We sell pet toys under our own brand and have them made under contract. We want a small self-driving cat toy car that trails a dangling lure and can also be steered from our existing 2.4 GHz handset.

1. Volume is 200,000 a year. Aim for an ex-works cost of 6.50 US dollars, packed.
2. It fits a carton insert of 85 × 75 × 50 mm with the lure and its carrier taken off. Complete, it stands no higher than 100 mm, to run under sofas.
3. It weighs no more than 95 g.
4. It reaches at least 0.8 m/s on hard floors, turns on the spot and copes with short-pile carpet.
5. It detects furniture 150 mm ahead and stops from full speed without touching it.
6. It plays for 0.7 hours per charge. It charges at 5 V through USB-C, from cables with a plug body up to 12.35 × 6.5 mm. Dust and litter stay out of the port.
7. A cat may press on the body anywhere with 15 N, stop a running wheel dead in 10 ms, or turn a wheel backwards. Nothing breaks.
8. Knocked onto its side or its back, it gets back on its wheels by itself.
9. Hair stays out of the drive. Owners take the wheels off by hand, with a pull under 25 N, to clean behind them.
10. Lures of up to 5 g are changed by hand.
11. The handset works from 10 m. One button starts and stops play. The toy sleeps after a session and wakes when a cat knocks it.
12. The look is white, grey and orange with a dark face. No screws show from above.

---

**What the floor and the cat ask for**

1. **Loads.** I size at 95 g, a weight of 0.93 N. The worst press for a wheel is 15 N at the edge of the body, 20.3 mm off centre. With the tyres touching 25.2 mm off centre, one wheel takes 15 × 45.5 / 50.4 = 13.5 N, or 14 N with its share of the weight. A press on the nose puts 16 N on the front support.

2. **Steering.** Two driven rear wheels, each with its own motor, turn the car on the spot by running in opposite directions. One motor with a steered front wheel saves a gear train but needs a turning circle, so it loses.

3. **Front support.** A plain acetal roller, 11 mm across, sits 47 mm ahead of the axle. A swivelling castor follows turns better, but its pivot collects hair. The roller slides sideways instead. It carries about 0.24 N, so at a friction of 0.4 it resists a spin with 0.24 × 0.4 × 47 = 4.5 N mm. The wheels at rated torque give 2 × 5 / 18 × 25.2 = 14 N mm.

**Two drives inside 75 mm**

4. **Motors.** Two brushed 3.7 V motors, 15 mm long and 8 mm across their flats, lie crosswise, one above the other, with shafts pointing to opposite sides. End to end, they would make the car about 83 mm wide. Stacked 9.2 mm apart, they give 67 mm over the tyres.

5. **Reduction.** Stages of 9:28, 9:30 and 9:25 make 28.8:1. At 14,000 rpm the 36 mm wheels turn at 486 rpm, which is 0.92 m/s. Two stages would need about 5.4:1 each. The last wheel would then have 48 teeth, 19.2 mm across at module 0.4, and the 20 mm case has 17.7 mm inside.

6. **One set of parts for both sides.** The right train is the left one turned half a turn about the car's length. One frame carries both, and the two sides share lids, gears and axles. The cost aim decides this, since it saves a second mould for the lids.

7. **Torque.** At 70 % efficiency each wheel gets 5 mN m running and 13 mN m at the driver's 0.45 A limit. The mass centre is estimated at 12 mm ahead of the axle and 22 mm up, so the nose lifts at 9.81 × 12 / 22 = 5.4 m/s², or just under 4 with a 5 g lure. Starts are therefore ramped over 0.5 s, at 1.8 m/s².

8. **A paw on a running wheel.** The rotor's inertia, seen at the wheel, is about 6.8 × 10⁻⁶ kg m². Stopping 51 rad/s in 10 ms gives 35 mN m, and the motor adds 13, so 48 in all. That is 9.6 N on the last mesh: 9.6 / (2 × 0.4 × 0.35) = 34 MPa at the tooth root. Acetal yields near 65 MPa, so I leave out a slip clutch. The spur gears can be driven backwards.

9. **Axles and bearings.** A 2 mm steel half axle is weakest where its flats begin, 7.7 mm inboard of the tyre's contact: 14 × 7.7 / 0.61 = 177 MPa, which drawn C10C carries. It runs in greased acetal bores in frame and lid. The lid's bore sees 29 N on 2 × 2.75 mm, or 5.3 MPa, at low speed. Ball bearings would add cost for nothing.

**Hair, wheels and lure**

10. **Wheels.** Silicone tyres grip and are quiet. Each is stretched over an ABS hub with six keys. The hub slides on the axle's flats, and two sprung fingers drop into a groove, so it pulls off by hand. A collar on each side panel reaches 1 mm into the hub's drum and leaves 0.3 mm round its boss, which makes a bent path for hair.

11. **Tail.** A TPU tail flexes under a paw and plugs into the roof, so it comes off for packing. The lure's open PA6 hook hangs on its ring. Its top stands 86 mm above the floor.

**Body, face and power**

12. **Split line.** The ABS shells, 1.8 mm thick, meet level at the widest line, 23.5 mm up. Left and right halves would put a seam along the roof. Panels, wheels and visor cover most of this one, and four screws enter from below.

13. **Seeing furniture.** An infrared emitter and receiver look through a 1.2 mm visor of PC in an infrared-passing black. A black baffle keeps them apart. Braking in 0.25 s takes 0.92 × 0.25 / 2 = 115 mm, leaving 35 mm, or 38 ms, to react.

14. **Cell.** A 300 mAh lithium polymer pouch stands ahead of the gear case, between four walls that keep claws and screw posts off it. A foam pad in front lets it swell.

15. **Board and leads.** The main board lies above the drive and the cell. It carries charger, radio, motor driver, button switch and vibration switch. Motor leads leave through a notch in the opposite lid and rise behind the panels. A 31 mm aerial wire runs under the plastic roof. Every lead has enough slack to lift its plug 6 mm.

16. **Port.** The opening is 6.8 mm high and 12.8 mm wide, narrowing to 12.6 mm at the top for draft. A tethered silicone cover plugs the socket.

**How the pieces are made**

- Shells, visor, panels, fork, hubs, caps, baffle, gears, frame, lids, roller, tail and lure cap are injection moulded. The volume pays for the tools, and most walls along the draw get draft. The hub's axle socket has none, so that the wheel doesn't rock.
- Tyres, button and port cover are pressed in silicone.
- Half axles are headed from wire, with a plunged groove and, once the model has them, rolled knurls; turning each from bar would cost more.
- Foam pads are die cut.
- The two FR4 boards are etched, then fitted with their components.
- Motors, cell, pins, screws, connectors and feathers are bought.

**Order of assembly**

1. Press the pinions on the motors and the output gears on the axles.
2. Slide both motors into the frame, then fit pins, gears, axles and lids.
3. Press the side panels onto the lids.
4. Screw the fork with its roller into the lower shell.
5. Lower in the pad, drive, cell, cushion, main board and sensor group. Plug in the leads, the cell last.
6. Close the roof, with its glued visor, and drive four screws.
7. Push on the wheels, plug in the tail and hook on the lure.

For service, wheels, tail and lure come off by hand. Four screws open the body.

**Check against the brief**

1. Cost: not costed. Shared drive parts, plain bearings, headed axles and timed moves without encoders serve it.
2. Size: met, at 74 × 67 × 44 mm without tail and lure, and 86 mm high complete.
3. Mass: about 86 g estimated; to be weighed.
4. Speed: 0.92 m/s by calculation at 3.7 V. With the cell down to 3.3 V it falls to about 0.78 at rated torque; level floors ask for less torque, so the end of the charge is to be tested. Spinning: met by calculation, once the axles have their knurls. Carpet: to be tested; the roller's cheeks clear the floor by only 2.3 mm.
5. Stopping: to be tested. It needs a tyre grip of about 0.65, which dust may take away.
6. Playing time: to be tested. At rated torque the motors draw 0.35 A and the electronics up to 0.09 A, which gives 300 / 440 = 0.68 h, just short. Level driving should draw less. For carpet, the controller holds the average draw over a session to 0.9 × 300 / 0.7 = 385 mA, which keeps a tenth back for the cell's ageing, by pausing between runs, which may make play there a little less lively. USB-C fit: met for plug bodies with rounded corners. Charging: the main board's charger takes 5 V from the socket and gives the cell 0.2 A; to be tested. Port sealing: to be tested.
7. Paws: axles and acetal gear teeth hold by calculation. The output gears' grip on the axles isn't shown: it needs the knurls, which are still missing, and then a torque test at 48 mN m. Shells, fork, hubs, gear pins, and PA6 teeth softened by moisture, are to be tested.
8. Righting: from its side, to be tested. From its back, missed: it can rest on visor and tail ring with both tyres in the air, and the roof stands 8 mm above them. This comes from the low wheels and the central tail, and for now a paw must tip it. Before release, roof and tail must be reshaped so that the car can't balance on them, with or without a lure, but rolls over until a tyre touches the floor. Whether that tyre can then turn it upright is to be tested.
9. Wheel removal: 10 to 15 N estimated; to be tested, as is the hair guard.
10. Lure: met; a 5 g lure leaves the nose down under the ramp.
11. Handset range, sleep after a session and waking: to be tested. Button: provided, in the right panel.
12. Look: met. The feathers are ordered in orange and white, because turquoise and pink ones would miss the colours asked for.

The model doesn't have the reshaped roof and tail yet: it still has those that the car can rest on. Nor does it have the half axles' knurls: the output gears sit on plain 2 mm shafts, and their bores may measure up to 2.025 mm, so they could slip. The knurls must be added before release.

design.py (build123d, millimetres) builds the pieces and their assembly, and ends with product, the parts list, where each made piece names the folder of its shop programs. Its other words: bodies: what moves as one, the first standing still; joins: how the copies of a body hold; joints: a tree, each at 0 in the pose drawn; holds_by: the pair that keeps a setting, or hand, or load; stops: copies that meet at the end of a range; couples: gears, screws, belts and cables; rolls: how it runs on the floor; cables: drawn only; order: each copy with the way it comes from, and how far; show: about six seconds of the product at work; slack: loose by nature, but captive; along: threaded on before the wire is fixed; yearly: how many are made in a year; spec: the ratings, loads, sizes and flows of such a product; drives: what moves each axis; tools: tool points with their payload; tolerances: datums, sizes and fits that matter, by piece. Part 1 of 2:

FILE: design.py
"""Interactive cat toy car. x runs to the car's left, y to its rear; the origin is on the floor under the axle."""

import functools
import math
from bisect import bisect
from itertools import accumulate

from build123d import *


# ---- Skin: the side outline in the middle of the car and at its flat flanks; brow, chin and rump are the lengths of the curves
MIDDLE = dict(nose=-56, rear=18, belly=3, roof=44, brow=36, chin=22.5, rump=21.5)
FLANK = dict(nose=-41.3, rear=6.5, belly=11.3, roof=32.6, brow=11, chin=12.5, rump=10)
FLANK_X, BULGE_X = 20.3, 21.3  # the flat flank, and how far the rounding would reach without it
FULL_ACROSS, FULL_CHIN = 2.5, 2.4  # 2 is an ellipse, more is fuller
SEAM_Z = 23.5  # the shells meet at the widest line
WALL = 1.8
DRAFT = 0.6
GAP = 0.1  # round a trapped piece
KNURL_H, KNURL_TIGHT = 0.04, 0.01  # how high a knurl stands, and how tight its hole is on the plain shaft
PIN_BAND, GEAR_BAND, AXLE_BAND = (-0.03, 0.03), (-0.02, 0.04), (-0.035, 0.035)  # under and over: bores that grip 1 mm, run on it, or take the axle
NOSE_BAND, FORK_BAND = (-0.035, 0.04), (-0.05, 0.05)  # likewise for the motor's nose and the roller's pin
CENTRE_ZONE = 0.11  # the circle within which each shaft of the gear train stands
LEAD_IN = 0.3  # at bores, pegs and pockets
LIP_H, LIP_FROM_Y, LIP_X, LIP_FALL = 1.2, 11.5, 13, 2.6

# ---- Visor, seen square on, 45 degrees down from the front
VISOR_LOW, VISOR_HIGH = -23.9, 11.1  # its ends, along the slope
VISOR_W_LOW, VISOR_W_HIGH, VISOR_R = 29, 27.6, 6.2
VISOR_BOW_LOW, VISOR_BOW_HIGH = 3.2, 1.6
VISOR_T, BED_IN, BED_RIM, GLUE_LINE = 1.2, 2.6, 1, 0.05  # the visor, and the sunk bed of the upper shell that it lies on
VISOR_AT, VISOR_TOP_AT = 54.5, 50.5  # how far out its sides and its top edge meet the skin
VISOR_FLARE = (2.5, 1, 46.5)  # of its sides, its low edge and its top edge, so that the recess draws upward
LAMP_AT, LAMP_R, LAMP_SKIN = (15, -28), 2, 0.95  # the status lamp glows through the left shoulder, which is thinned from inside

# ---- Side panels and button
PANEL_L, PANEL_H, PANEL_AT = 52, 24.5, (-17.5, 22)
PANEL_FLANGE, PANEL_SKIRT, PANEL_BACK_X = 0.9, 1.3, 15.5
RIB_PITCH, RIB_SLANT, RIB_W, RIB_DEEP, RIB_MARGIN = 2.2, 22, 1.2, 0.12, 2.1
DOT_PITCH, DOT_D, DOT_H = 2.6, 0.8, 0.08
COLLAR_D, COLLAR_BORE, COLLAR_X = 7.6, 5.4, 22.5  # hair guard round the hub
SCREW_RELIEF = (4.4, 6, 1.6)  # in the right panel's skirt, for a screw head of the gear case
STUDS, STUD_D, STUD_TIGHT, STUD_R = (-12, 4.1), 1.5, 0.04, 1.1  # level with the axle; they press into the gear lid
BUTTON_L, BUTTON_H, BUTTON_AT = 15, 11, (-33.6, 23.5)  # in the right panel
BUTTON_PROUD, BUTTON_LAND, BUTTON_LAND_T, BUTTON_FLANGE, BUTTON_WEB = 0.3, 0.6, 0.9, 0.6, 0.6
PLUNGER_R, PLUNGER_GAP = 1.9, 0.2  # on the switch's axis

# ---- Wheels; in the drive and the wheels z is the distance from the middle of the car
WHEEL_R, WHEEL_IN, WHEEL_TREAD, WHEEL_OUT, WHEEL_FULL = 18, 21, 25.2, 33.5, 2.5
FLUTES, FLUTE_SWIRL, FLUTE_R, FLUTE_DEEP = 24, 20, 4, 0.3
FLUTE_FROM, FLUTE_TO = 26.2, 32.7
CAP_R, CAP_T, CAP_PLUG = 7.1, 1.3, 1.8
DRUM_R, DRUM_IN, DRUM_OUT, DRUM_NOSE, DRUM_WALL = 11.5, 21.5, 27, 29.8, 1.5
TYRE_STRETCH, TYRE_KEYS, KEY_W, KEY_H = 0.03, 6, 1.4, 1
HUB_BOSS_R, HUB_BOSS_IN, HUB_FLOOR, NOSE_R, CUP_R = 2.4, 17.4, 24.8, 5.9, 4.5
FINGER_T, FINGER_W, FINGER_IN, SOCKET_PLAY = 0.95, 4, 1.13, 0.02
BARB, BARB_BACK, BARB_LAND = 0.32, 40, 0.2  # the wheel pulls off at about 15 N

# ---- Half axle; the output gear sits on its knurl, against its collar
AXLE_D, AXLE_FLATS, AXLE_IN, AXLE_OUT = 2, 1.5, 4.8, 32
NECK_D, NECK_FROM, NECK_TO = 1.3, 29.8, 31.1
SHOULDER_D, SHOULDER_Z = 3.2, 9.3
KNURL_FROM, KNURL_TO, FLATS_FROM = 10, 13.4, 17.5

# ---- Gear train, 28.8:1
PRESSURE, SHIFT, BACKLASH = 25, 0.25, 0.06
PINION_TOOTH, WHEEL_TOOTH, ROOT_ROUND = (0.9, 1.4), (1.1, 1.25), 0.35  # addendum and dedendum, and the height of the round root, in modules
STAGES = ((9, 28, 0.3), (9, 30, 0.3), (9, 25, 0.4))  # pinion, wheel and module
MOTOR_AT, FIRST_GEAR_WAY = (-12, 4.6), -28
PIN_D, PIN_L, PIN_IN, PIN_TIGHT, GEAR_BORE = 1, 8, 7.3, 0.02, 1.05
PIN_PLAY = 0.1  # in the lid's blind holes: the frame places the pins, and the lid only backs them up
FLOOR, RIM, LID_T, FLOAT = 8.4, 14.2, 1.2, 0.1
PINION_Z, FIRST_Z, SECOND_Z, OUTPUT_Z = (8.6, 10.9), (8.7, 9.95, 11.8), (10.2, 11.6), (11.85, 13.85)
PIN_BOSS_R, FIRST_SEAT, OUTPUT_HUB_R = 1.2, 9.2, 1.85
GATE_RING_R, GATE_DIMPLE = 2.8, (1.2, 0.25)  # three dimples in each wheel's web take the marks of its pin gates

# ---- Motor, M20 size, and gear case
MOTOR_D, MOTOR_FLATS, MOTOR_L, MOTOR_FACE, MOTOR_NOSE_D, MOTOR_SHAFT_D = 10, 8, 15, 6.8, 4, 1
TAB_AT, TAB_L, ARMATURE_R = ((-3, 1.4), (-3, -1.4)), 1.3, 3.2
CASE_FRONT, CASE_REAR, CASE_H, CASE_SHOULDER, CASE_TAIL_H, CASE_R, CASE_WALL = -19.6, 6.8, 20, -1, 9.6, 5, 1.15
CASE_WEB, MOTOR_BAY, AXLE_BORE, BEARING_R, BEARING_OUT = 1.4, -5.8, 2.1, 2.2, 17
LID_SCREWS, LID_PEGS, PEG_D, PEG_PLAY = ((-17.7, 0), (-2.8, 7)), ((-15.5, 7), (-0.3, -6.9)), 1.5, 0.02
SLOT_TRAVEL = 0.2  # each way: the lid's holes for the front peg and the front stud are slots that point at the rear ones
LID_NOTCH = (-13.5, -2.3)
PILOT_D, SCREW_HOLE_D, SCREW_BOSS_R = 1.35, 1.9, 1.8  # for 1.7 tapping screws

# ---- Front roller and fork
ROLLER_R, ROLLER_W, ROLLER_Y = 5.5, 4.2, -47
CHEEK_R, CHEEK_X, WELL_X, ROLLER_GAP = 3.2, 3.6, 2.2, 0.5
POCKET_W, POCKET_REAR, POCKET_TOP, POCKET_R, POCKET_WALL = 8.4, -35.8, 12.6, 2.5, 1.3
FORK_PROUD, FORK_SCREW_Y = 0.3, -38.6
ROLLER_PIN_D, ROLLER_PIN_L, ROLLER_PIN_END, ROLLER_KNURL = 1.5, 6.5, 3, (5.4, 6.3)

# ---- Tail and lure
TAIL_ROOT, TAIL_LEAN = (0, 12.7, 37), 23.5
RING_AT, RING_R, RING_WIRE = 41, 8.45, 1.45
STEM_R_LOW, STEM_R_HIGH, FLARE_R, FLARE_H = 1.8, 1.55, 4.6, 8
NECK = ((27, STEM_R_HIGH, STEM_R_HIGH), (29.3, 1.8, 1.52), (31.2, 2.7, 1.45), (33, 4.9, 1.25))  # height, half width, half thickness
TAIL_PLUG, TAIL_PLUG_Y, TAIL_PLUG_END, TAIL_SEAT, TAIL_BARB = (3.9, 2.9), 12.5, 29.8, 31, 0.35
TAIL_PLAY, TAIL_LEAD_IN = 0.1, 0.4  # the soft plug swells as it is pushed, so it has play on every side and only its barbs hold it
HOOK_R, HOOK_T, HOOK_W, HOOK_SWEEP, HOOK_DROP = 3.1, 1.6, 2.2, 205, 0.7
LURE_TURN, LURE_SWING = 33, 32
LURE_TOP, LURE_MOUTH, LURE_R_TOP, LURE_R_MOUTH, LURE_BORE, LURE_DEEP, LURE_TAPER = -7, -18, 3.6, 4.8, 3.6, 9.5, 1.1
SPUR_TIP = (-2.9, -3.6)
STRAND_PITCH, STRAND_R, STRAND_L, STRAND_SPREAD, STRAND_LEAN = 0.8, 1.25, 26, 0.125, 10
TUFT_CORE, WHITE_FROM, TUFT_PLUG = 3.9, 1.3, 7  # the first two in pitches

# ---- Inside the shells
FRONT_POST, REAR_POST, POST_R, POST_BORE, POST_SEAT, SPIGOT_D, ROOF_POST_R, ROOF_PILOT = (4.8, -33.3), (9.5, 10.2), 3, 3.9, 25.5, 3.8, 2.4, (9.5, 5.8)
RIB_X, RIB_T, CRADLE_TOP = 9.5, 1.3, 18
CELL, CELL_BACK, CELL_Z = (27, 7, 20.5), -21.3, 7  # a 702025 pouch at its largest, with its protection circuit
BAY_SWELL, BAY_END_PLAY, BAY_WALL = 1.35, 0.2, 1  # the room at the foot of its bay: twice what it swells with age
PAD, CUSHION, PAD_R, PAD_GAP = (22, 14, 2), (18, 5, 1.5), 1, 1.5  # the foam before it is squeezed by a quarter, that above it by a third
BOARD_Z, BOARD_T, BOARD_W, BOARD_FRONT, BOARD_REAR = 28.5, 1, 27.6, -40.5, 14.2
BOARD_HEEL, BOARD_CORNER, BOARD_NOTCH = (8, 7.5), 1, (-11, -26.8, -22.8)  # the notch lets the cell's leads up
HOLD_DOWN_Y, PANEL_STAY = -6, (-46, -35, 19)
PORT_W, PORT_H, PORT_R, PORT_Y = 12.8, 6.8, 1, 15  # takes the 12.35 x 6.5 body of a USB-C plug
TETHER_W, TETHER_T, TETHER_END, TETHER_HEAD, TETHER_PULL, TETHER_WALL = 2.4, 1, 6.7, (7, 1.7, 3.6), 5.5, 1.05
BUNG_SQUEEZE = 0.12  # a side, 15 % of the bung's wall
SENSOR_Y, SENSOR_Z, SENSOR_W, SENSOR_H, EYE_X, EYE_Z = -44.2, 22, 19, 11, 3.2, 25.7
BAFFLE_T, BAFFLE_H, BAFFLE_R, BAFFLE_GAP = 1.2, 6.8, 2.5, 0.25  # its tubes end so far from the visor
EYE_NOTCH = (12.8, 29)  # in the visor's bed: width and top
SENSOR_WIRES, SENSOR_WIRE_Z = (-5.4, -2.8, -0.2, 2.4), 30.8

# ---- On the main board
USB_AT, SWITCH_AT, AERIAL_AT = (0, 11.4), (-12.15, -34.8), (12, 5.3)
LEFT_SOCKET, RIGHT_SOCKET, SENSOR_SOCKET, CELL_SOCKET = (-8.8, -9.8, 90), (8.8, -9.8, -90), (8.8, -20.4, 180), (1.5, -27.4, 90)  # x, y and turn
SH2, SH4, ZH2 = (4, -1, 1.9, 4.25), (6, -1, 1.9, 4.25), (6, -0.55, 3.15, 5.7)  # top-entry JST sockets: width, front, back, height
PLUG_IN, PLUG_OUT, SWITCH_DROP, SWITCH_KNOB = 2.3, 2, 4, 3.15
USB_MOUTH, USB_H = (8.34, 2.56), 3.2  # USB Type-C

# ---- Leads: they bend at three diameters, and are long enough to lift each plug 6 mm
MOTOR_WIRE_D, CELL_WIRE_D, THIN_WIRE_D = 0.7, 0.8, 0.6
LEAD_X, LEAD_Y, LEAD_Z = 17.3, (-15.3, -14.4), 31.9  # up behind the panels, then across above the main board's parts
CELL_LEAD_X, SENSOR_LEAD_AT, SENSOR_LEAD_PITCH = -12, (7.9, -39.8), 0.8
RAMP_S, STOP_S, STALL_S = 0.5, 0.25, 0.5  # the controller's ramp from rest to full speed, its stop from full speed ahead, and the longest stall that it allows

BOARD_TOP = BOARD_Z + BOARD_T
LID_OUT = RIM + LID_T
POSTS = [(side * x, y) for x, y in (FRONT_POST, REAR_POST) for side in (1, -1)]
CELL_Y, CELL_FRONT, CELL_TOP = CELL_BACK - CELL[1] / 2, CELL_BACK - CELL[1], CELL_Z + CELL[2]
USB_UNDER = BOARD_Z - USB_H
UP = (Align.CENTER, Align.CENTER, Align.MIN)
DOWN = (Align.CENTER, Align.CENTER, Align.MAX)


def sin(degrees):
    return math.sin(math.radians(degrees))


def cos(degrees):
    return math.cos(math.radians(degrees))


def tan(degrees):
    return math.tan(math.radians(degrees))


def level(z):
    return Plane.XY.offset(z)


LEFT = Plane((0, 0, WHEEL_R), x_dir=(0, 1, 0), z_dir=(1, 0, 0))
RIGHT = Plane((0, 0, WHEEL_R), x_dir=(0, 1, 0), z_dir=(-1, 0, 0))  # the left drive, turned half a turn
VISOR = Plane((0, 0, 0), x_dir=(1, 0, 0), z_dir=(0, -1, 1))
TAIL = Plane(TAIL_ROOT, x_dir=(1, 0, 0), z_dir=(0, sin(TAIL_LEAN), cos(TAIL_LEAN)))
HOOK_AT = TAIL.origin + TAIL.z_dir * (RING_AT + RING_R) - Vector(0, 0, HOOK_DROP)
LURE = Location(HOOK_AT) * Rot(0, 0, 90 - LURE_TURN) * Rot(0, -LURE_SWING, 0)
SENSOR = Plane((0, SENSOR_Y, SENSOR_Z), x_dir=(1, 0, 0), z_dir=(0, -1, 0))


# ---------------------------------------------------------------- skin
def side_outline(x, nose, rear, belly, roof, brow, chin, rump):
    """The closed outline at x: four quarter curves that meet at the seam, with a straight roof and belly between."""
    def quarter(y, length, z, full):
        return [Vector(x, y + length * (1 - abs(cos(a)) ** (2 / full)), SEAM_Z + (z - SEAM_Z) * sin(a) ** (2 / full)) for a in range(91)]

    def spaced(fine):
        run = [0, *accumulate((b - a).length for a, b in zip(fine, fine[1:]))]
        spots = [(bisect(run, s := run[-1] * k / 16) - 1, s) for k in range(16)]
        return [fine[i] + (fine[i + 1] - fine[i]) * ((s - run[i]) / (run[i + 1] - run[i])) for i, s in spots]

    points = spaced(quarter(nose, brow, roof, 2) + quarter(rear, -rump, roof, 2)[::-1])
    points += spaced(quarter(rear, -rump, belly, 2) + quarter(nose, chin, belly, FULL_CHIN)[::-1])
    return Wire([Edge.make_spline(points[23:] + points[:23], periodic=True, parameters=list(range(33)))])


@functools.cache
def skin(inset=0.0):
    """The body as one solid, or the same so much further in."""
    inward = dict(nose=1, rear=-1, belly=1, roof=-1, brow=-1, chin=-1, rump=-1)
    reach, flat = BULGE_X - inset, FLANK_X - inset
    fall = lambda x: (1 - abs(x / reach) ** FULL_ACROSS) ** (1 / FULL_ACROSS)
    sections = []
    for k in range(-8, 9):
        x = flat * sin(k * 9) / sin(72)
        share = (fall(x) - fall(flat)) / (1 - fall(flat))
        sizes = {name: (FLANK[name] + way * inset / 4) * (1 - share) + (MIDDLE[name] + way * inset) * share for name, way in inward.items()}
        sections.append(side_outline(x, **sizes))
    return Solid.make_loft(sections)


def block(x, y, z):
    """A box between the given limits."""
    return Solid.make_box(abs(x[1] - x[0]), abs(y[1] - y[0]), abs(z[1] - z[0]), Plane((min(x), min(y), min(z))))


def rib(x, y, tip, root):
    """A box of that plan at its tip that thickens toward its root, for draft."""
    with BuildPart() as part:
        for z in (tip, root):
            more = 2 * abs(z - tip) * math.tan(math.radians(DRAFT))
            with BuildSketch(level(z)), Locations((sum(x) / 2, sum(y) / 2)):
                Rectangle(abs(x[1] - x[0]) + more, abs(y[1] - y[0]) + more)
        loft(ruled=True)
    return part.part


def post(at, radius, tip, root, draft=DRAFT):
    """A round boss or core pin along z, of that radius at its tip."""
    wide = radius + abs(root - tip) * math.tan(math.radians(draft))
    return Solid.make_cone(radius, wide, abs(root - tip), Plane((*at, tip), z_dir=(0, 0, root - tip)))


def pilot(at, floor, mouth):
    """The cored hole for a tapping screw, with a lead-in."""
    lead_in = mouth + math.copysign(0.3, floor - mouth)
    tip = PILOT_D / 2 - (abs(floor - mouth) - 2) * math.tan(math.radians(DRAFT))
    return post(at, tip, floor, mouth).fuse(post(at, PILOT_D / 2 - 0.05, lead_in + (lead_in - mouth) / 3, mouth, 40))


def lead_in(at, d, mouth, inward, deep=LEAD_IN):
    """The chamfer at the mouth of a hole that runs along z, that way."""
    return Solid.make_cone(d / 2 + deep, d / 2 - 0.1, deep + 0.1, Plane((*at, mouth), z_dir=(0, 0, inward)))


def peg(d, root, tip):
    """A straight peg on the z axis, with a lead-in."""
    with BuildPart() as part:
        with BuildSketch(level(root)):
            Circle(d / 2)
        extrude(amount=tip - root)
        chamfer(part.edges().filter_by(GeomType.CIRCLE).sort_by_distance((0, 0, tip))[0], LEAD_IN)
    return part.part


def knurl(d, low, high):
    """Straight ridges on a shaft of that diameter."""
    with BuildPart() as part:
        with BuildSketch(level(low)):
            Polygon(*(((d / 2 + way * KNURL_H) * cos(a), (d / 2 + way * KNURL_H) * sin(a)) for a, way in zip(range(0, 360, 15), (1, -1) * 12)), align=None)
        extrude(amount=high - low)
    return part.part


@functools.cache
def visor_prism(more=0.0):
    """The visor's outline, drawn through the nose; it flares outward, and at the top it stands upright."""
    with BuildPart() as part:
        for z in (44, 62):
            wider = (z - VISOR_AT) * tan(VISOR_FLARE[0])
            foot, top = VISOR_LOW - (z - VISOR_AT) * tan(VISOR_FLARE[1]), VISOR_HIGH + (z - VISOR_TOP_AT) * tan(VISOR_FLARE[2])
            with BuildSketch(VISOR.offset(z)) as outline:
                with BuildLine():
                    low = ThreePointArc((-VISOR_W_LOW / 2 - wider, foot + VISOR_BOW_LOW), (0, foot), (VISOR_W_LOW / 2 + wider, foot + VISOR_BOW_LOW))
                    high = ThreePointArc((VISOR_W_HIGH / 2 + wider, top - VISOR_BOW_HIGH), (0, top), (-VISOR_W_HIGH / 2 - wider, top - VISOR_BOW_HIGH))
                    Line(low @ 1, high @ 0)
                    Line(high @ 1, low @ 0)
                make_face()
                fillet(outline.vertices(), VISOR_R)
                if more:
                    offset(amount=more)
        loft(ruled=True)
    return part.part


def panel_prism(more, x0, x1, taper=0.0):
    with BuildPart() as part:
        with BuildSketch(Plane.YZ.offset(x0)), Locations(PANEL_AT):
            SlotOverall(PANEL_L + 2 * more, PANEL_H + 2 * more)
        extrude(amount=x1 - x0, taper=taper)
    return part.part


def port_prism(more=0.0, low=SEAM_Z - 3, reach=8):
    """The charging port's opening in the back."""
    with BuildPart() as part:
        with BuildSketch(Plane.XZ.offset(-PORT_Y + 2)) as outline:
            with Locations((0, low)):
                Trapezoid(PORT_W + 2 * more + 0.04 * (SEAM_Z - low), SEAM_Z + PORT_H + more - low, 89, align=(Align.CENTER, Align.MIN))
            fillet(outline.vertices().group_by(Axis.Y)[-1], PORT_R + more)
        extrude(amount=-reach)
    return part.part


def pocket(more=0.0):
    """The room for the fork under the chin."""
    with BuildPart() as part:
        with BuildSketch(level(POCKET_TOP + more)) as plan:
            with Locations((0, POCKET_REAR + more)):
                Rectangle(POCKET_W + 2 * more, 26, align=(Align.CENTER, Align.MAX))
            fillet(plan.vertices().group_by(Axis.Y)[-1], 3.5 + more)
        extrude(amount=-POCKET_TOP - more, taper=-1)
        fillet(part.faces().sort_by(Axis.Z)[-1].edges().sort_by(Axis.Y)[1:], POCKET_R + more)
    return part.part


def seam_prism(inset, low, high, lean=0.0):
    """The outline of the back at the seam, so far in, between two heights; lean draws its foot in further."""
    with BuildPart() as part:
        for z, more in ((low, inset + lean), (high, inset)):
            back = [(x, MIDDLE["rear"] - LIP_FALL * abs(x / LIP_X) ** FULL_ACROSS - more) for x in (-LIP_X, -9, -4.5, 0, 4.5, 9, LIP_X)]
            with BuildSketch(level(z)):
                with BuildLine():
                    Spline(*back)
                    Polyline(back[-1], (LIP_X, LIP_FROM_Y), (-LIP_X, LIP_FROM_Y), back[0])
                make_face()
        loft(ruled=True)
    return part.part


def case_outline(more=0.0):
    with BuildSketch() as outline:
        upper = [(CASE_REAR, CASE_TAIL_H / 2), (CASE_SHOULDER, CASE_H / 2), (CASE_FRONT, CASE_H / 2)]
        Polygon(*upper, *((u, -v) for u, v in upper[::-1]), align=None)
        fillet(outline.vertices(), CASE_R)
        if more:
            offset(amount=more)
    return outline.sketch


def tail_plug(more, low, high):
    """The tail's keyed plug, upright under its root."""
    x, y = TAIL_PLUG[0] / 2 + more, TAIL_PLUG[1] / 2 + more
    return rib((-x, x), (TAIL_PLUG_Y - y, TAIL_PLUG_Y + y), low, high)


# ---------------------------------------------------------------- body
def cell_bay():
    """Four flat walls, from the belly to the main board, shield the pouch from claws and from the screw posts."""
    lean = (BOARD_Z - CELL_Z) * tan(DRAFT)
    x, y = CELL[0] / 2 + BAY_END_PLAY, (CELL_FRONT - BAY_SWELL, CELL_BACK)
    rim = lean + BAY_WALL
    with BuildPart() as part:
        add(rib((-x - rim, x + rim), (y[0] - rim, y[1] + rim), BOARD_Z, 0))
        add(rib((-x, x), y, CELL_Z, BOARD_Z + 1), mode=Mode.SUBTRACT)
        with BuildSketch(level(BOARD_Z)), Locations((0, sum(y) / 2)):
            Rectangle(2 * (x + lean + LEAD_IN), y[1] - y[0] + 2 * (lean + LEAD_IN))
        extrude(amount=-4 * LEAD_IN, taper=20, mode=Mode.SUBTRACT)
        for side in (1, -1):  # cored beside the strip that the cell stands on
            add(rib((0.1 - x, x - 0.1), (CELL_Y + side * 1, y[side > 0] - side * 0.1), 0, CELL_Z), mode=Mode.SUBTRACT)
    return part.part


def tether_stop():
    """The port cover's tether slides in a hole: this cored block forms its floor and sides, and the USB socket its top."""
    slot, face = TETHER_W / 2 + GAP, TETHER_END + TETHER_HEAD[1] + TETHER_PULL
    half = slot + TETHER_WALL
    with BuildPart() as part:
        add(rib((-half, half), (face, 20), SEAM_Z, 10))
        add(rib((0.05 - half, half - 0.05), (face + 0.02, PORT_Y - GAP), USB_UNDER - GAP, SEAM_Z - 1))
        add(rib((0.1 - slot, slot - 0.1), (face + TETHER_WALL, 21), CRADLE_TOP, SEAM_Z), mode=Mode.SUBTRACT)
    return part.part


def lower_inside():
    """Bosses, ribs and wheel well of the lower shell, before they are trimmed to its wall."""
    slot_front = SENSOR_Y - BOARD_T - BAFFLE_T - GAP / 2
    with BuildPart() as part:
        for side in (1, -1):
            x = (side * RIB_X - RIB_T / 2, side * RIB_X + RIB_T / 2)
            add(rib(x, (CELL_BACK + 0.7, 17), CRADLE_TOP, 0))  # cradle of the gear case
            add(rib(x, (-55, SENSOR_Y), CRADLE_TOP + 0.5, 0))
            add(rib((side * (RIB_X - 1.3), side * (RIB_X + 1.3)), (slot_front - 1.1, SENSOR_Y + 1.2), 36, 0) & skin(BED_IN + 2 * GAP).fuse(block((-12, 12), (-50, -40), (0, SEAM_Z))))
            stay = rib((side * (PANEL_BACK_X - 1.5), side * (PANEL_BACK_X - 0.2)), PANEL_STAY[:2], PANEL_STAY[2], 0)
            add(stay.solid().chamfer(0.6, None, [stay.edges().group_by(Axis.Z)[-1].sort_by(Axis.X)[-(side > 0)]]))
        with BuildSketch(Plane.YZ), Locations((0, WHEEL_R)):
            add(case_outline(GAP / 2))
        extrude(amount=RIB_X + 2, both=True, mode=Mode.SUBTRACT)
        add(rib((-SENSOR_W / 2 - GAP / 2, SENSOR_W / 2 + GAP / 2), (slot_front, SENSOR_Y + GAP / 2), SENSOR_Z, 40), mode=Mode.SUBTRACT)
        add(cell_bay())
        for at in POSTS:
            add(post(at, POST_R, BOARD_Z, 0))
            add(Pos(*at) * peg(SPIGOT_D, BOARD_Z, BOARD_TOP - GAP))
        add(pocket(POCKET_WALL))
        lip = (seam_prism(WALL / 2 + GAP, 14, SEAM_Z + LIP_H) & rib((0.5 - LIP_X, LIP_X - 0.5), (LIP_FROM_Y + 0.5, 20), SEAM_Z + LIP_H + 1, 13)) - seam_prism(WALL + 0.3, 13, SEAM_Z + LIP_H + 1, 0.15)
        add(lip - block((-PORT_W / 2 - 0.3, PORT_W / 2 + 0.3), (10, 20), (SEAM_Z, 30)))
        add(tether_stop())
    return part.part


def screw_wells(more=0.0):
    return [post(at, POST_BORE / 2 + more, POST_SEAT + more, 0) for at in POSTS]


@functools.cache
def make_lower_shell():
    with BuildPart() as part:
        add(skin())
        add(skin(WALL), mode=Mode.SUBTRACT)
        split(bisect_by=level(SEAM_Z), keep=Keep.BOTTOM)
        add(visor_prism(), mode=Mode.SUBTRACT)
        add(panel_prism(0, -25, 25), mode=Mode.SUBTRACT)
        add(lower_inside() & skin(0.5))
        notch = rib((-TETHER_W / 2 - GAP, TETHER_W / 2 + GAP), (PORT_Y - 3, 20), SEAM_Z - TETHER_T - GAP, USB_UNDER)
        add([pocket(), *screw_wells(), notch], mode=Mode.SUBTRACT)
        add([post(at, SCREW_HOLE_D / 2, POST_SEAT, BOARD_TOP) for at in POSTS], mode=Mode.SUBTRACT)
        add(post((0, FORK_SCREW_Y), SCREW_HOLE_D / 2, POCKET_TOP - 1, POCKET_TOP + 3), mode=Mode.SUBTRACT)
    return part.part


def upper_inside():
    """Bosses of the upper shell, before they are trimmed to its wall."""
    with BuildPart() as part:
        for at in POSTS:
            add(post(at, ROOF_POST_R, BOARD_TOP, 46))
        for side in (1, -1):  # hold the gear case down, and the panels out
            add(rib((side * (BOARD_W / 2 + 0.25), side * (PANEL_BACK_X - 0.15)), (HOLD_DOWN_Y - 2, HOLD_DOWN_Y + 2), WHEEL_R + CASE_H / 2 - 0.1, 44))
        add(rib((-TAIL_PLUG[0] / 2 - 1.3, TAIL_PLUG[0] / 2 + 1.3), (TAIL_PLUG_Y - TAIL_PLUG[1] / 2 - 1.3, 18), TAIL_SEAT, 44))
    return part.part


def eye_notch():
    """Lets the baffle's tubes through the visor's bed."""
    return rib((-EYE_NOTCH[0] / 2, EYE_NOTCH[0] / 2), (-60, SENSOR_Y), EYE_NOTCH[1], SEAM_Z - 1)


def lamp_pin():
    return post(LAMP_AT, LAMP_R, 42, 30, 2)


@functools.cache
def make_upper_shell():
    """One closed dome: the visor's sunk bed joins the two cheeks and carries the front screws."""
    with BuildPart() as part:
        add(skin())
        add(skin(WALL) - (visor_prism(BED_RIM) - skin(BED_IN)), mode=Mode.SUBTRACT)
        split(bisect_by=level(SEAM_Z), keep=Keep.TOP)
        add([panel_prism(0, -25, 25), port_prism(), eye_notch()], mode=Mode.SUBTRACT)
        add(seam_prism(WALL / 2, SEAM_Z - 1, SEAM_Z + LIP_H + GAP), mode=Mode.SUBTRACT)
        add(upper_inside() & skin(0.5))
        add(visor_prism() - skin(VISOR_T + GLUE_LINE), mode=Mode.SUBTRACT)
        add(lamp_pin() & skin(LAMP_SKIN), mode=Mode.SUBTRACT)
        add([pilot(at, BOARD_TOP + ROOF_PILOT[at[1] > 0], BOARD_TOP) for at in POSTS], mode=Mode.SUBTRACT)
        add(tail_plug(0, TAIL_PLUG_END, 42), mode=Mode.SUBTRACT)
    return part.part


@functools.cache
def make_visor():
    """A pane of even thickness, flush with the skin and glued all over its bed. z points outward."""
    with BuildPart() as part:
        add(VISOR.to_local_coords(skin() & visor_prism(-GAP)))
        add(VISOR.to_local_coords(skin(VISOR_T)), mode=Mode.SUBTRACT)
    return part.part


def panel_texture(clear):
    """Slanted flutes, and rows of dots on the ribs between them; none near the (y, z, radius) in clear."""
    along, across = Vector(0, -sin(RIB_SLANT), cos(RIB_SLANT)), Vector(0, cos(RIB_SLANT), sin(RIB_SLANT))
    middle, half = Vector(FLANK_X, *PANEL_AT), (PANEL_L - PANEL_H) / 2
    free = lambda p, edge: (math.hypot(max(abs(p.Y - middle.Y) - half, 0), p.Z - middle.Z) < PANEL_H / 2 - RIB_MARGIN - edge
                            and all(math.hypot(p.Y - y, p.Z - z) > r + edge for y, z, r in clear))
    cutter, ball = (RIB_W**2 / 4 + RIB_DEEP**2) / (2 * RIB_DEEP), (DOT_D**2 / 4 + DOT_H**2) / (2 * DOT_H)
    flutes, dots = [], []
    for k in range(-11, 12):
        line = [middle + across * k * RIB_PITCH + along * (j / 4) for j in range(-70, 71)]
        ends = [p for p, before, after in zip(line[1:], line, line[2:]) if free(p, RIB_W / 2) and free(before, RIB_W / 2) != free(after, RIB_W / 2)]
        for a, b in ((a, b) for a, b in zip(ends[::2], ends[1::2]) if (b - a).length > 1):
            run, out = (b - a).length, cutter - 1.5 * RIB_DEEP  # each flute runs out at both ends
            edge = Wire.make_polygon([(0, 0, -0.6), (out, 0, -0.6), (cutter, 0, 0.3), (cutter, 0, run - 0.3), (out, 0, run + 0.6), (0, 0, run + 0.6)])
            flutes.append(Plane(a + Vector(cutter - RIB_DEEP, 0, 0), x_dir=(1, 0, 0), z_dir=along).location * Solid.revolve(Face(edge), 360, Axis.Z))
        for j in range(-4, 5):
            p = middle + Vector(0, (k + 0.5) * RIB_PITCH / cos(RIB_SLANT), 0) + along * (j * DOT_PITCH)
            if free(p, DOT_D / 2):
                dots.append(Solid.make_sphere(ball, Plane(p - Vector(ball - DOT_H, 0, 0), z_dir=(1, 0, 0)), angle1=60))
    return flutes, dots


def panel(clear=()):
    flutes, dots = panel_texture([(0, WHEEL_R, COLLAR_D / 2 + 0.3), *clear])
    with BuildPart() as part:
        add(skin() & panel_prism(-GAP / 2, PANEL_BACK_X, 22, DRAFT))
        add(skin(WALL + 0.05) & panel_prism(PANEL_FLANGE, PANEL_BACK_X, 17.6, DRAFT))
        add(panel_prism(-GAP - PANEL_SKIRT, 15, FLANK_X - WALL, DRAFT), mode=Mode.SUBTRACT)
        with BuildSketch(Plane.YZ.offset(FLANK_X - 0.5)), Locations((0, WHEEL_R)):
            Circle(COLLAR_D / 2)
        extrude(amount=COLLAR_X - FLANK_X + 0.5, taper=1)
        with BuildSketch(Plane.YZ.offset(COLLAR_X)), Locations((0, WHEEL_R)):
            Circle(COLLAR_BORE / 2)
        extrude(amount=-5, taper=-1, mode=Mode.SUBTRACT)
        stud = post((0, 0), STUD_R, LID_OUT, FLANK_X - WALL + 0.2).fuse(peg(STUD_D + STUD_TIGHT, LID_OUT, RIM))
        add([LEFT.location * Pos(y, 0) * stud for y in STUDS])
        add(flutes, mode=Mode.SUBTRACT)
        add(dots)
    return part.part


@functools.cache
def make_left_panel():
    return panel()


def button_outline(more):
    with BuildSketch() as outline:
        SlotOverall(BUTTON_L + 2 * more, BUTTON_H + 2 * more)
    return outline.sketch


@functools.cache
def make_right_panel():
    with BuildPart() as part:
        add(panel([(BUTTON_AT[0] + k * (BUTTON_L - BUTTON_H) / 2, BUTTON_AT[1], BUTTON_H / 2 + 0.4) for k in (-1, 0, 1)]))
        for x, less in ((FLANK_X - WALL - 0.5, BUTTON_LAND), (FLANK_X - WALL + BUTTON_LAND_T, 0)):
            with BuildSketch(Plane.YZ.offset(x)), Locations(BUTTON_AT):
                add(button_outline(-less))
            extrude(amount=4, mode=Mode.SUBTRACT)
        with BuildSketch(Plane.YZ.offset(PANEL_BACK_X)), Locations((LID_SCREWS[1][0], WHEEL_R - LID_SCREWS[1][1])):
            Rectangle(*SCREW_RELIEF[:2])
        extrude(amount=SCREW_RELIEF[2], mode=Mode.SUBTRACT)
        mirror(about=Plane.YZ, mode=Mode.REPLACE)
    return part.part


@functools.cache
def make_button():
    """Its groove takes the panel's land, like a grommet; the key hangs in a thin web and presses the switch. z points outward."""
    face = WALL + BUTTON_PROUD
    with BuildPart() as part:
        for more, low, high in ((BUTTON_FLANGE, -1, 0), (-BUTTON_LAND, 0, BUTTON_LAND_T), (-0.03, BUTTON_LAND_T, face)):
            with BuildSketch(level(low)):
                add(button_outline(more))
            extrude(amount=high - low)
        fillet(part.faces().sort_by(Axis.Z)[-1].edges(), 0.5)
        with BuildSketch(level(-1)):
            add(button_outline(-1.5))
            add(button_outline(-2.5), mode=Mode.SUBTRACT)
        extrude(amount=1 + face - BUTTON_WEB, mode=Mode.SUBTRACT)
        knob = (BUTTON_AT[0] - SWITCH_AT[1], BOARD_Z - SWITCH_DROP - BUTTON_AT[1])
        add(post(knob, PLUNGER_R, SWITCH_KNOB + PLUNGER_GAP - SWITCH_AT[0] - FLANK_X + WALL, -0.9, 2))
    return part.part


@functools.cache
def make_port_cover():
    """Plugs into the USB-C socket's mouth; its tether slides under the plug's way, and the head stays behind the tether's hole."""
    with BuildPart() as part:
        add(skin() & port_prism(-0.05, SEAM_Z))
        split(bisect_by=Plane.XZ.offset(-PORT_Y), keep=Keep.BOTTOM)
        add(block((-3, 3), (MIDDLE["rear"] - 0.9, 20), (SEAM_Z + 1.3, SEAM_Z + 2.3)), mode=Mode.SUBTRACT)  # for a fingernail
        with BuildSketch(Plane.XZ.offset(-PORT_Y)), Locations((0, BOARD_Z - USB_H / 2)):
            RectangleRounded(USB_MOUTH[0] + 2 * BUNG_SQUEEZE, USB_MOUTH[1] + 2 * BUNG_SQUEEZE, 1.3)
            Rectangle(6.9, 1.1, mode=Mode.SUBTRACT)
        extrude(amount=2.2)
        add(block((-TETHER_W / 2, TETHER_W / 2), (TETHER_END, 20), (SEAM_Z - TETHER_T, SEAM_Z)) & skin())
        with Locations((0, TETHER_END, USB_UNDER - 2 * GAP)):
            Box(*TETHER_HEAD, align=(Align.CENTER, Align.MIN, Align.MAX))
    return part.part


# ---------------------------------------------------------------- roller
@functools.cache
def make_fork():
    with BuildPart() as part:
        add(skin(-FORK_PROUD) & pocket(-0.05).moved(Pos(0, 0, 0.05)))
        with BuildPart() as cheeks:
            with BuildSketch(Plane.YZ):
                with Locations((ROLLER_Y, ROLLER_R)):
                    SlotCenterPoint((2.5, 0.8), (0, 0), 2 * CHEEK_R)
            extrude(amount=CHEEK_X, both=True)
            fillet(cheeks.edges().filter_by(lambda e: abs(e.center().X) > 1), 0.9)
        with BuildPart(mode=Mode.SUBTRACT):  # the roller's well
            with BuildSketch(Plane.YZ), Locations((ROLLER_Y, ROLLER_R)):
                Circle(ROLLER_R + ROLLER_GAP)
                Trapezoid(2 * (ROLLER_R + ROLLER_GAP) + 0.2, ROLLER_R, 89, align=(Align.CENTER, Align.MAX))
            extrude(amount=CHEEK_X, both=True)
            add(rib((-WELL_X, WELL_X), (-60, -30), POCKET_TOP, 0), mode=Mode.INTERSECT)
        add(fork_pin_hole(), mode=Mode.SUBTRACT)
        add(pilot((0, FORK_SCREW_Y), POCKET_TOP - 6, POCKET_TOP), mode=Mode.SUBTRACT)
    return part.part


def fork_pin_hole():
    """Open to the right only, so that the left cheek stays closed."""
    return Solid.make_cylinder((ROLLER_PIN_D - KNURL_TIGHT) / 2, 20, Plane((ROLLER_PIN_END, ROLLER_Y, ROLLER_R), z_dir=(-1, 0, 0)))


@functools.cache
def make_roller():
    with BuildPart() as part:
        Cylinder(ROLLER_R, ROLLER_W)
        fillet(part.edges().filter_by(GeomType.CIRCLE), ROLLER_W / 2 - 0.15)
        with Locations((0, 0, ROLLER_W / 2), Location((0, 0, -ROLLER_W / 2), (180, 0, 0))):
            Cone(2.8, 3, 1.2, align=DOWN, mode=Mode.SUBTRACT)  # cored
        Cylinder(1.75, ROLLER_W)
        Cylinder(ROLLER_PIN_D / 2 + 0.1, ROLLER_W, mode=Mode.SUBTRACT)
    return part.part


# ---------------------------------------------------------------- wheels
def dome(z):
    """The tyre's radius at z, outside its tread."""
    reach = (WHEEL_OUT - WHEEL_TREAD) / (1 - (CAP_R / WHEEL_R) ** WHEEL_FULL) ** (1 / WHEEL_FULL)
    return WHEEL_R * (1 - ((z - WHEEL_TREAD) / reach) ** WHEEL_FULL) ** (1 / WHEEL_FULL)


def flute():
    """A round cutter led over the dome on a swirl; it runs out at both ends."""
    path = []
    for z, turn, deep in ((FLUTE_FROM, 0, -0.15), (30.4, 0.4, FLUTE_DEEP), (FLUTE_TO, 1, -0.15)):
        normal = Vector(0.02, 0, dome(z - 0.01) - dome(z + 0.01)).normalized()
        path.append((Vector(dome(z), 0, z) + normal * (FLUTE_R - deep)).rotate(Axis.Z, -turn * FLUTE_SWIRL))
    with BuildPart() as part:
        with BuildLine() as way:
            arc = ThreePointArc(*path)
        with BuildSketch(Plane(arc @ 0, x_dir=path[0] - arc.arc_center, z_dir=arc % 0)):
            Circle(FLUTE_R)
        sweep(path=way.line)
    return part.part


def tyre_keys(low):
    with BuildPart() as part:
        with BuildSketch(level(DRUM_OUT - 0.4)), PolarLocations(DRUM_R, TYRE_KEYS):
            Rectangle(2 * KEY_H, KEY_W)
        extrude(amount=low - DRUM_OUT + 0.4, taper=-1)
    return part.part


@functools.cache
def make_tyre():
    """Stretched over the hub's drum and keys, and kept there by the cap."""
    shoulder, seat, neck = WHEEL_TREAD - WHEEL_IN, DRUM_R * (1 - TYRE_STRETCH), NOSE_R * (1 - TYRE_STRETCH)
    with BuildPart() as part:
        with BuildSketch(Plane.XZ):
            with BuildLine():
                crown = Spline(*((dome(z), z) for z in (WHEEL_TREAD, 27.2, 29, 30.6, 31.9, 32.8, WHEEL_OUT)), tangents=((0, 1), (-1, 0.125)))
                Polyline(crown @ 1, (CAP_R, WHEEL_OUT - CAP_T), (neck, WHEEL_OUT - CAP_T), (neck, DRUM_NOSE), (seat - 0.06, DRUM_OUT), (seat, DRUM_IN), (seat + 0.5, WHEEL_IN), (WHEEL_R - shoulder, WHEEL_IN))
                RadiusArc((WHEEL_R - shoulder, WHEEL_IN), crown @ 0, -shoulder)
            make_face()
        revolve(axis=Axis.Z)
        add(tyre_keys(WHEEL_IN - 1), mode=Mode.SUBTRACT)
        cutter = flute()
        with PolarLocations(0, FLUTES, start_angle=2):
            add(cutter, mode=Mode.SUBTRACT)
    return part.part


def axle_socket(high):
    """The core pin of the hub's socket; it has no draft, so that the wheel can't rock."""
    x, y = AXLE_D / 2 + SOCKET_PLAY, AXLE_FLATS / 2 + SOCKET_PLAY
    return block((-x, x), (-y, y), (HUB_BOSS_IN - 1, high))


@functools.cache
def make_hub():
    """A drum for the tyre, a socket for the axle's flats, and two fingers that drop into its groove."""
    top, under = WHEEL_OUT - CAP_T, HUB_FLOOR - DRUM_WALL
    with BuildPart() as part:
        with BuildSketch(Plane.XZ):
            Polygon((0, HUB_BOSS_IN), (HUB_BOSS_R - 0.4, HUB_BOSS_IN), (HUB_BOSS_R - 0.1, HUB_BOSS_IN + 0.3), (HUB_BOSS_R, under), (NOSE_R - 0.1, under), (NOSE_R, DRUM_NOSE - 1.7),
                    (DRUM_R - DRUM_WALL - 0.06, DRUM_OUT - 0.9), (DRUM_R - DRUM_WALL, DRUM_IN), (DRUM_R, DRUM_IN), (DRUM_R - 0.06, DRUM_OUT), (NOSE_R, DRUM_NOSE), (NOSE_R - 0.03, top),
                    (CUP_R, top), (CUP_R, top - CAP_PLUG), (CUP_R - 0.1, HUB_FLOOR), (0, HUB_FLOOR), align=None)
        revolve(axis=Axis.Z)
        add(tyre_keys(DRUM_IN))
        reach, tip, crest = FINGER_IN + FINGER_T, AXLE_D / 2 - BARB, NECK_TO - BARB / tan(BARB_BACK)
        add([rib((side * FINGER_IN, side * reach), (-FINGER_W / 2, FINGER_W / 2), NECK_TO + 0.6, HUB_FLOOR) for side in (1, -1)])
        add(rib((-reach, reach), (0.1 - AXLE_FLATS / 2, AXLE_FLATS / 2 - 0.1), NECK_TO + 0.6, HUB_FLOOR))
        with BuildSketch(Plane.XZ):  # the barbs: a long lead-in and a steeper back
            half = [(AXLE_D / 2 - 0.01, NECK_FROM), (tip, crest - BARB_LAND), (tip, crest), (AXLE_D / 2 + 0.05, NECK_TO + 0.05 / tan(BARB_BACK)), (AXLE_D / 2 + 0.06, NECK_TO + 1)]
            Polygon(*half, *((-x, z) for x, z in half[::-1]), align=None)
        extrude(amount=AXLE_FLATS / 2, both=True, mode=Mode.SUBTRACT)
        add(axle_socket(NECK_FROM), mode=Mode.SUBTRACT)
        with BuildSketch(level(HUB_BOSS_IN)):
            Rectangle(AXLE_D + 0.7, AXLE_FLATS + 0.7)
        extrude(amount=0.35, taper=42, mode=Mode.SUBTRACT)
    return part.part


@functools.cache
def make_hub_cap():
    under = WHEEL_OUT - CAP_T
    with BuildPart() as part:
        with BuildSketch(Plane.XZ):
            Polygon((0, under), (CUP_R - 1.1, under), (CUP_R - 1.05, under - CAP_PLUG), (CUP_R - 0.3, under - CAP_PLUG), (CUP_R - 0.03, under - CAP_PLUG + 0.3), (CUP_R - 0.03, under),
                    (CAP_R - 0.03, under), (CAP_R - 0.03, WHEEL_OUT), (0, WHEEL_OUT), align=None)
        revolve(axis=Axis.Z)
        fillet(part.faces().sort_by(Axis.Z)[-1].edges(), 0.2)
    return part.part

def axle_profile():
    r, collar = AXLE_D / 2, [(SHOULDER_D / 2 - 0.2, FLOOR + FLOAT), (SHOULDER_D / 2, FLOOR + FLOAT + 0.2), (SHOULDER_D / 2, SHOULDER_Z - 0.2), (SHOULDER_D / 2 - 0.2, SHOULDER_Z)]
    return [(0, AXLE_IN), (r - LEAD_IN, AXLE_IN), (r, AXLE_IN + LEAD_IN), (r, FLOOR + FLOAT), *collar, (r, SHOULDER_Z), (r, AXLE_OUT - 0.5), (r - LEAD_IN, AXLE_OUT), (0, AXLE_OUT)]


@functools.cache
def make_half_axle():
    with BuildPart() as part:
        with BuildSketch(Plane.XZ):
            Polygon(*axle_profile(), align=None)
            with Locations((NECK_D / 2, NECK_FROM)):
                Rectangle(1, NECK_TO - NECK_FROM, align=Align.MIN, mode=Mode.SUBTRACT)
        revolve(axis=Axis.Z)
        add([block((-2, 2), (side * AXLE_FLATS / 2, side * 2), (FLATS_FROM, AXLE_OUT)) for side in (1, -1)], mode=Mode.SUBTRACT)
    return part.part


# ---------------------------------------------------------------- drive
CENTRES = [module * (pinion + wheel) / 2 for pinion, wheel, module in STAGES]
FIRST_AT = (MOTOR_AT[0] + CENTRES[0] * cos(FIRST_GEAR_WAY), MOTOR_AT[1] + CENTRES[0] * sin(FIRST_GEAR_WAY))
SPAN = math.hypot(*FIRST_AT)
SECOND_WAY = math.degrees(math.atan2(FIRST_AT[1], FIRST_AT[0]) + math.acos((SPAN**2 + CENTRES[2] ** 2 - CENTRES[1] ** 2) / (2 * SPAN * CENTRES[2])))
SECOND_AT = (CENTRES[2] * cos(SECOND_WAY), CENTRES[2] * sin(SECOND_WAY))
OTHER_MOTOR_AT = (MOTOR_AT[0], -MOTOR_AT[1])


def in_mesh(wheel_at, wheel_turn, pinion_at, stage):
    """The turn at which a pinion has a gap for the wheel's tooth."""
    way = math.degrees(math.atan2(pinion_at[1] - wheel_at[1], pinion_at[0] - wheel_at[0]))
    return way + 180 + 180 / stage[0] + (way - wheel_turn) * stage[1] / stage[0]


SECOND_TURN = in_mesh((0, 0), 0, SECOND_AT, STAGES[2])
FIRST_TURN = in_mesh(SECOND_AT, SECOND_TURN, FIRST_AT, STAGES[1])
PINION_TURN = in_mesh(FIRST_AT, FIRST_TURN, MOTOR_AT, STAGES[0])


def teeth(count, module, z):
    """An involute outline with round roots at height z; pinions are shifted out, and wheels in."""
    shift, (addendum, dedendum) = (SHIFT, PINION_TOOTH) if count < 17 else (-SHIFT, WHEEL_TOOTH)
    pitch = module * count / 2
    base, root, tip = pitch * cos(PRESSURE), pitch + module * (shift - dedendum), pitch + module * (shift + addendum)
    foot = root + module * ROOT_ROUND
    start = max(base, foot)
    involute = lambda r: math.tan(a := math.acos(min(base / r, 1))) - a
    thick = module * (math.pi / 2 + 2 * shift * tan(PRESSURE)) - BACKLASH / 2
    half = lambda r: math.degrees(thick / (2 * pitch) + involute(pitch) - involute(r))
    with BuildSketch(level(z)) as outline:
        with BuildLine():
            for k in range(count):
                at = lambda r, side, k=k: (r * cos(360 * k / count + side * half(r)), r * sin(360 * k / count + side * half(r)))
                for side in (-1, 1):
                    if start > foot:
                        Line(at(foot, side), at(start, side))
                    ThreePointArc(at(start, side), at((start + tip) / 2, side), at(tip, side))
                Line(at(tip, -1), at(tip, 1))
                ThreePointArc(at(foot, 1), at(root, 0, k + 0.5), at(foot, -1, k + 1))
        make_face()
    return outline.sketch


def gate_marks():
    return [(GATE_RING_R * cos(a), GATE_RING_R * sin(a)) for a in (0, 120, 240)]


@functools.cache
def make_pinion():
    count, _, module = STAGES[0]
    with BuildPart() as part:
        extrude(teeth(count, module, PINION_Z[0]), amount=PINION_Z[1] - PINION_Z[0], dir=(0, 0, 1))
        Cylinder((MOTOR_SHAFT_D - KNURL_TIGHT) / 2, 2 * LID_OUT, mode=Mode.SUBTRACT)
        add(lead_in((0, 0), MOTOR_SHAFT_D, PINION_Z[0], 1, 0.2), mode=Mode.SUBTRACT)
    return part.part


def compound_gear(stage, low, middle, high, seat):
    """The wheel of that stage and the pinion of the next; it runs on its pin's boss at seat."""
    (_, wheel, module), (pinion, _, next_module) = STAGES[stage : stage + 2]
    with BuildPart() as part:
        extrude(teeth(wheel, module, low), amount=middle - low, dir=(0, 0, 1))
        extrude(teeth(pinion, next_module, middle), amount=high - middle, dir=(0, 0, 1))
        Cylinder(GEAR_BORE / 2, 2 * LID_OUT, mode=Mode.SUBTRACT)
        if seat > low:
            add(post((0, 0), PIN_BOSS_R + 0.25, seat, low, 10), mode=Mode.SUBTRACT)
        add(lead_in((0, 0), GEAR_BORE, seat, 1), mode=Mode.SUBTRACT)
        add([post(at, GATE_DIMPLE[0] / 2, low + GATE_DIMPLE[1], low, 30) for at in gate_marks()], mode=Mode.SUBTRACT)
    return part.part


@functools.cache
def make_first_gear():
    return compound_gear(0, *FIRST_Z, FIRST_SEAT)


@functools.cache
def make_second_gear():
    return compound_gear(1, *SECOND_Z, RIM - FLOAT, SECOND_Z[0])


@functools.cache
def make_output_gear():
    """The knurl drives it, and the axle's collar takes the pull on the wheel, so its bore is hardly stretched."""
    _, count, module = STAGES[2]
    with BuildPart() as part:
        extrude(teeth(count, module, OUTPUT_Z[0]), amount=OUTPUT_Z[1] - OUTPUT_Z[0], dir=(0, 0, 1))
        add(post((0, 0), OUTPUT_HUB_R, SHOULDER_Z, OUTPUT_Z[0]))
        Cylinder((AXLE_D - KNURL_TIGHT) / 2, 2 * LID_OUT, mode=Mode.SUBTRACT)
        add(lead_in((0, 0), AXLE_D, SHOULDER_Z, 1), mode=Mode.SUBTRACT)
        add([post(at, GATE_DIMPLE[0] / 2, OUTPUT_Z[1] - GATE_DIMPLE[1], OUTPUT_Z[1], 30) for at in gate_marks()], mode=Mode.SUBTRACT)
    return part.part


def motor_outline(more=0.0):
    with BuildSketch() as outline:
        Circle(MOTOR_D / 2 + more)
        Rectangle(2 * MOTOR_D, MOTOR_FLATS + 2 * more, mode=Mode.INTERSECT)
    return outline.sketch


def chamber(z, bay=False):
    """The room for the gears, less the bosses that stand in it; with bay, only the part behind the motors."""
    with BuildSketch(level(z)) as outline:
        add(case_outline(-CASE_WALL))
        for at, radius in [(at, SCREW_BOSS_R) for at in LID_SCREWS] + [(at, 1.3) for at in LID_PEGS]:
            out = (at[0], at[1] + math.copysign(4, at[1])) if at[1] else (at[0] - 4, 0)
            SlotCenterPoint(((at[0] + out[0]) / 2, (at[1] + out[1]) / 2), at, 2 * radius, mode=Mode.SUBTRACT)
        if bay:
            with Locations((MOTOR_BAY, 0)):
                Rectangle(30, 30, align=(Align.MAX, Align.CENTER), mode=Mode.SUBTRACT)
            Circle(BEARING_R, mode=Mode.SUBTRACT)
            with Locations(SECOND_AT):
                Circle(1.5, mode=Mode.SUBTRACT)
            with Locations((LID_SCREWS[1][0], LID_SCREWS[1][1] - SCREW_BOSS_R + 0.2)):
                Rectangle(4, 6, align=(Align.MAX, Align.MIN), mode=Mode.SUBTRACT)
    return outline.sketch


def tapered(sketch, amount, angle=DRAFT):
    """The sketch drawn along z, every side leaning in."""
    with BuildPart() as part:
        extrude(sketch, amount=abs(amount), dir=(0, 0, math.copysign(1, amount)))
        sides = [f for f in part.faces() if abs(f.normal_at().Z) < 0.5]
        draft(sides, Plane((0, 0, sketch.center().Z), z_dir=(0, 0, amount)), angle)
    return part.part


@functools.cache
def make_gear_frame():
    turned = Rot(180, 0, 0)
    with BuildPart() as half:
        add(tapered(case_outline(), RIM))
        add(tapered(chamber(RIM), FLOOR - RIM), mode=Mode.SUBTRACT)
        add(tapered(chamber(RIM, bay=True), CASE_WEB / 2 - RIM) - Solid.make_box(60, 60, 10, Plane((-30, -30, FLOOR + 0.5))), mode=Mode.SUBTRACT)
        add([Pos(*at) * peg(PEG_D, RIM, LID_OUT) for at in LID_PEGS])
        add([pilot(at, RIM - 4.8, RIM) for at in LID_SCREWS], mode=Mode.SUBTRACT)
        for at, top in ((FIRST_AT, FIRST_SEAT - FLOAT), (SECOND_AT, SECOND_Z[0] - FLOAT)):  # the pins are pressed into the bosses that their gears run on
            add(post(at, PIN_BOSS_R, top, FLOOR))
            with Locations((*at, PIN_IN)):
                Cylinder((PIN_D - PIN_TIGHT) / 2, 4, align=UP, mode=Mode.SUBTRACT)
            add(lead_in(at, PIN_D, top, -1), mode=Mode.SUBTRACT)
        with Locations((0, 0, AXLE_IN - 0.4)):
            Cylinder(AXLE_BORE / 2, FLOOR, align=UP, mode=Mode.SUBTRACT)
        add(lead_in((0, 0), AXLE_BORE, FLOOR, -1, 0.2), mode=Mode.SUBTRACT)
    with BuildPart() as seat:
        add(tapered(Pos(*MOTOR_AT, MOTOR_FACE) * motor_outline(0.02), -MOTOR_FACE - FLOOR - 0.2, -0.52))
        with Locations((*MOTOR_AT, MOTOR_FACE)):
            Cylinder(MOTOR_NOSE_D / 2 + 0.02, 2, align=UP)
    with BuildPart() as part:
        add([half.part, turned * half.part])
        add([seat.part, turned * seat.part], mode=Mode.SUBTRACT)
    return part.part


def lid_slot(at, toward, d, mouth, inward, deep=LEAD_IN):
    """A slot with a lead-in; it holds a peg or stud across the line to its fellow, and leaves it free along that line."""
    way = math.degrees(math.atan2(toward[1] - at[1], toward[0] - at[0]))
    with BuildPart() as part:
        for more, length, taper in ((0, LID_T, 0), (deep, deep + 0.1, 45)):
            with BuildSketch(level(mouth)), Locations(at):
                SlotCenterToCenter(2 * SLOT_TRAVEL, d + 2 * more, rotation=way)
            extrude(amount=inward * length, taper=taper)
    return part.part


@functools.cache
def make_gear_lid():
    """A round hole and a slot set it on the frame's pegs; another such pair grips the panel's studs."""
    (front_peg, rear_peg), (front_stud, rear_stud) = LID_PEGS, [(y, 0) for y in STUDS]
    with BuildPart() as part:
        with BuildSketch(level(RIM)):
            add(case_outline(-0.15))
            with Locations(LID_NOTCH):
                Rectangle(10, 10, align=Align.MAX, mode=Mode.SUBTRACT)  # lets the other motor's leads out
        extrude(amount=LID_T)
        add(post((0, 0), BEARING_R, BEARING_OUT, LID_OUT))
        add([post(at, 1.3, LID_OUT + 0.9, LID_OUT) for at in (FIRST_AT, SECOND_AT)])
        add([post(FIRST_AT, 1.4, FIRST_Z[2] + FLOAT, RIM), post((0, 0), OUTPUT_HUB_R, OUTPUT_Z[1] + FLOAT, RIM)])  # the gears run on these
        add(post(OTHER_MOTOR_AT, 1.1, MOTOR_L - MOTOR_FACE, RIM, 1))  # holds the other motor in its seat
        with Locations(*((*at, PIN_IN + PIN_L + 0.1) for at in (FIRST_AT, SECOND_AT))):
            Cylinder((PIN_D + PIN_PLAY) / 2, 5, align=DOWN, mode=Mode.SUBTRACT)
        for places, d in ((LID_SCREWS, SCREW_HOLE_D), ([rear_peg], PEG_D + PEG_PLAY), ([rear_stud], STUD_D), ([(0, 0)], AXLE_BORE)):
            with Locations(*((*at, RIM - 1) for at in places)):
                Cylinder(d / 2, 5, align=UP, mode=Mode.SUBTRACT)
        mouths = [(FIRST_AT, PIN_D + PIN_PLAY, FIRST_Z[2] + FLOAT, 1), (SECOND_AT, PIN_D + PIN_PLAY, RIM, 1), ((0, 0), AXLE_BORE, OUTPUT_Z[1] + FLOAT, 1)]
        mouths += [(rear_peg, PEG_D, RIM, 1), (rear_stud, STUD_D, LID_OUT, -1, 0.2)]
        add([lead_in(*mouth) for mouth in mouths], mode=Mode.SUBTRACT)
        add([lid_slot(front_peg, rear_peg, PEG_D + PEG_PLAY, RIM, 1), lid_slot(front_stud, rear_stud, STUD_D, LID_OUT, -1, 0.2)], mode=Mode.SUBTRACT)
    return part.part


def make_motor():
    back = MOTOR_FACE - MOTOR_L
    with BuildPart() as part:
        with BuildSketch(level(back)):
            add(motor_outline())
        extrude(amount=MOTOR_L)
        with Locations((0, 0, MOTOR_FACE)):
            Cylinder(MOTOR_NOSE_D / 2, 0.7, align=UP)
        with Locations(*((*at, back) for at in TAB_AT)):
            Box(1.2, 0.3, TAB_L, align=DOWN)
        with Locations((0, 0, back + 0.5)):
            Cylinder(MOTOR_SHAFT_D / 2 + 0.02, 20, align=UP, mode=Mode.SUBTRACT)
        with Locations((0, 0, back + 2)):
            Cylinder(ARMATURE_R + 0.2, MOTOR_L - 2.6, align=UP, mode=Mode.SUBTRACT)
    return part.part


def make_motor_shaft():
    """The rotor: knurled shaft, three-pole armature and commutator."""
    back = MOTOR_FACE - MOTOR_L
    with BuildPart() as part:
        with BuildSketch(level(back + 5)):
            Circle(ARMATURE_R)
            with PolarLocations(ARMATURE_R, 3):
                Rectangle(2.4, 0.9, mode=Mode.SUBTRACT)
        extrude(amount=8)
        for radius, low, high in ((MOTOR_SHAFT_D / 2, back + 0.6, PINION_Z[1]), (1.2, back + 2.1, MOTOR_FACE - 0.7)):
            with Locations((0, 0, low)):
                Cylinder(radius, high - low, align=UP)
        chamfer(part.edges().filter_by(GeomType.CIRCLE).sort_by(Axis.Z)[-1], 0.15)
        add(knurl(MOTOR_SHAFT_D, PINION_Z[0] + 0.3, PINION_Z[1] - 0.3))
    return part.part


# ---------------------------------------------------------------- tail and lure
def tail_barbs():
    """Catch under the socket; their ramps let the tail be pulled out by hand."""
    side = TAIL_PLUG[0] / 2
    half = [(side - TAIL_PLAY - TAIL_LEAD_IN, TAIL_PLUG_END), (side + TAIL_BARB, TAIL_SEAT - 0.45), (side + TAIL_BARB, TAIL_SEAT - 0.25), (side, TAIL_SEAT)]
    with BuildPart() as part:
        with BuildSketch(Plane.XZ.offset(-TAIL_PLUG_Y)):
            Polygon(*half, *((-x, z) for x, z in half[::-1]), align=None)
        extrude(amount=0.9, both=True)
    return part.part
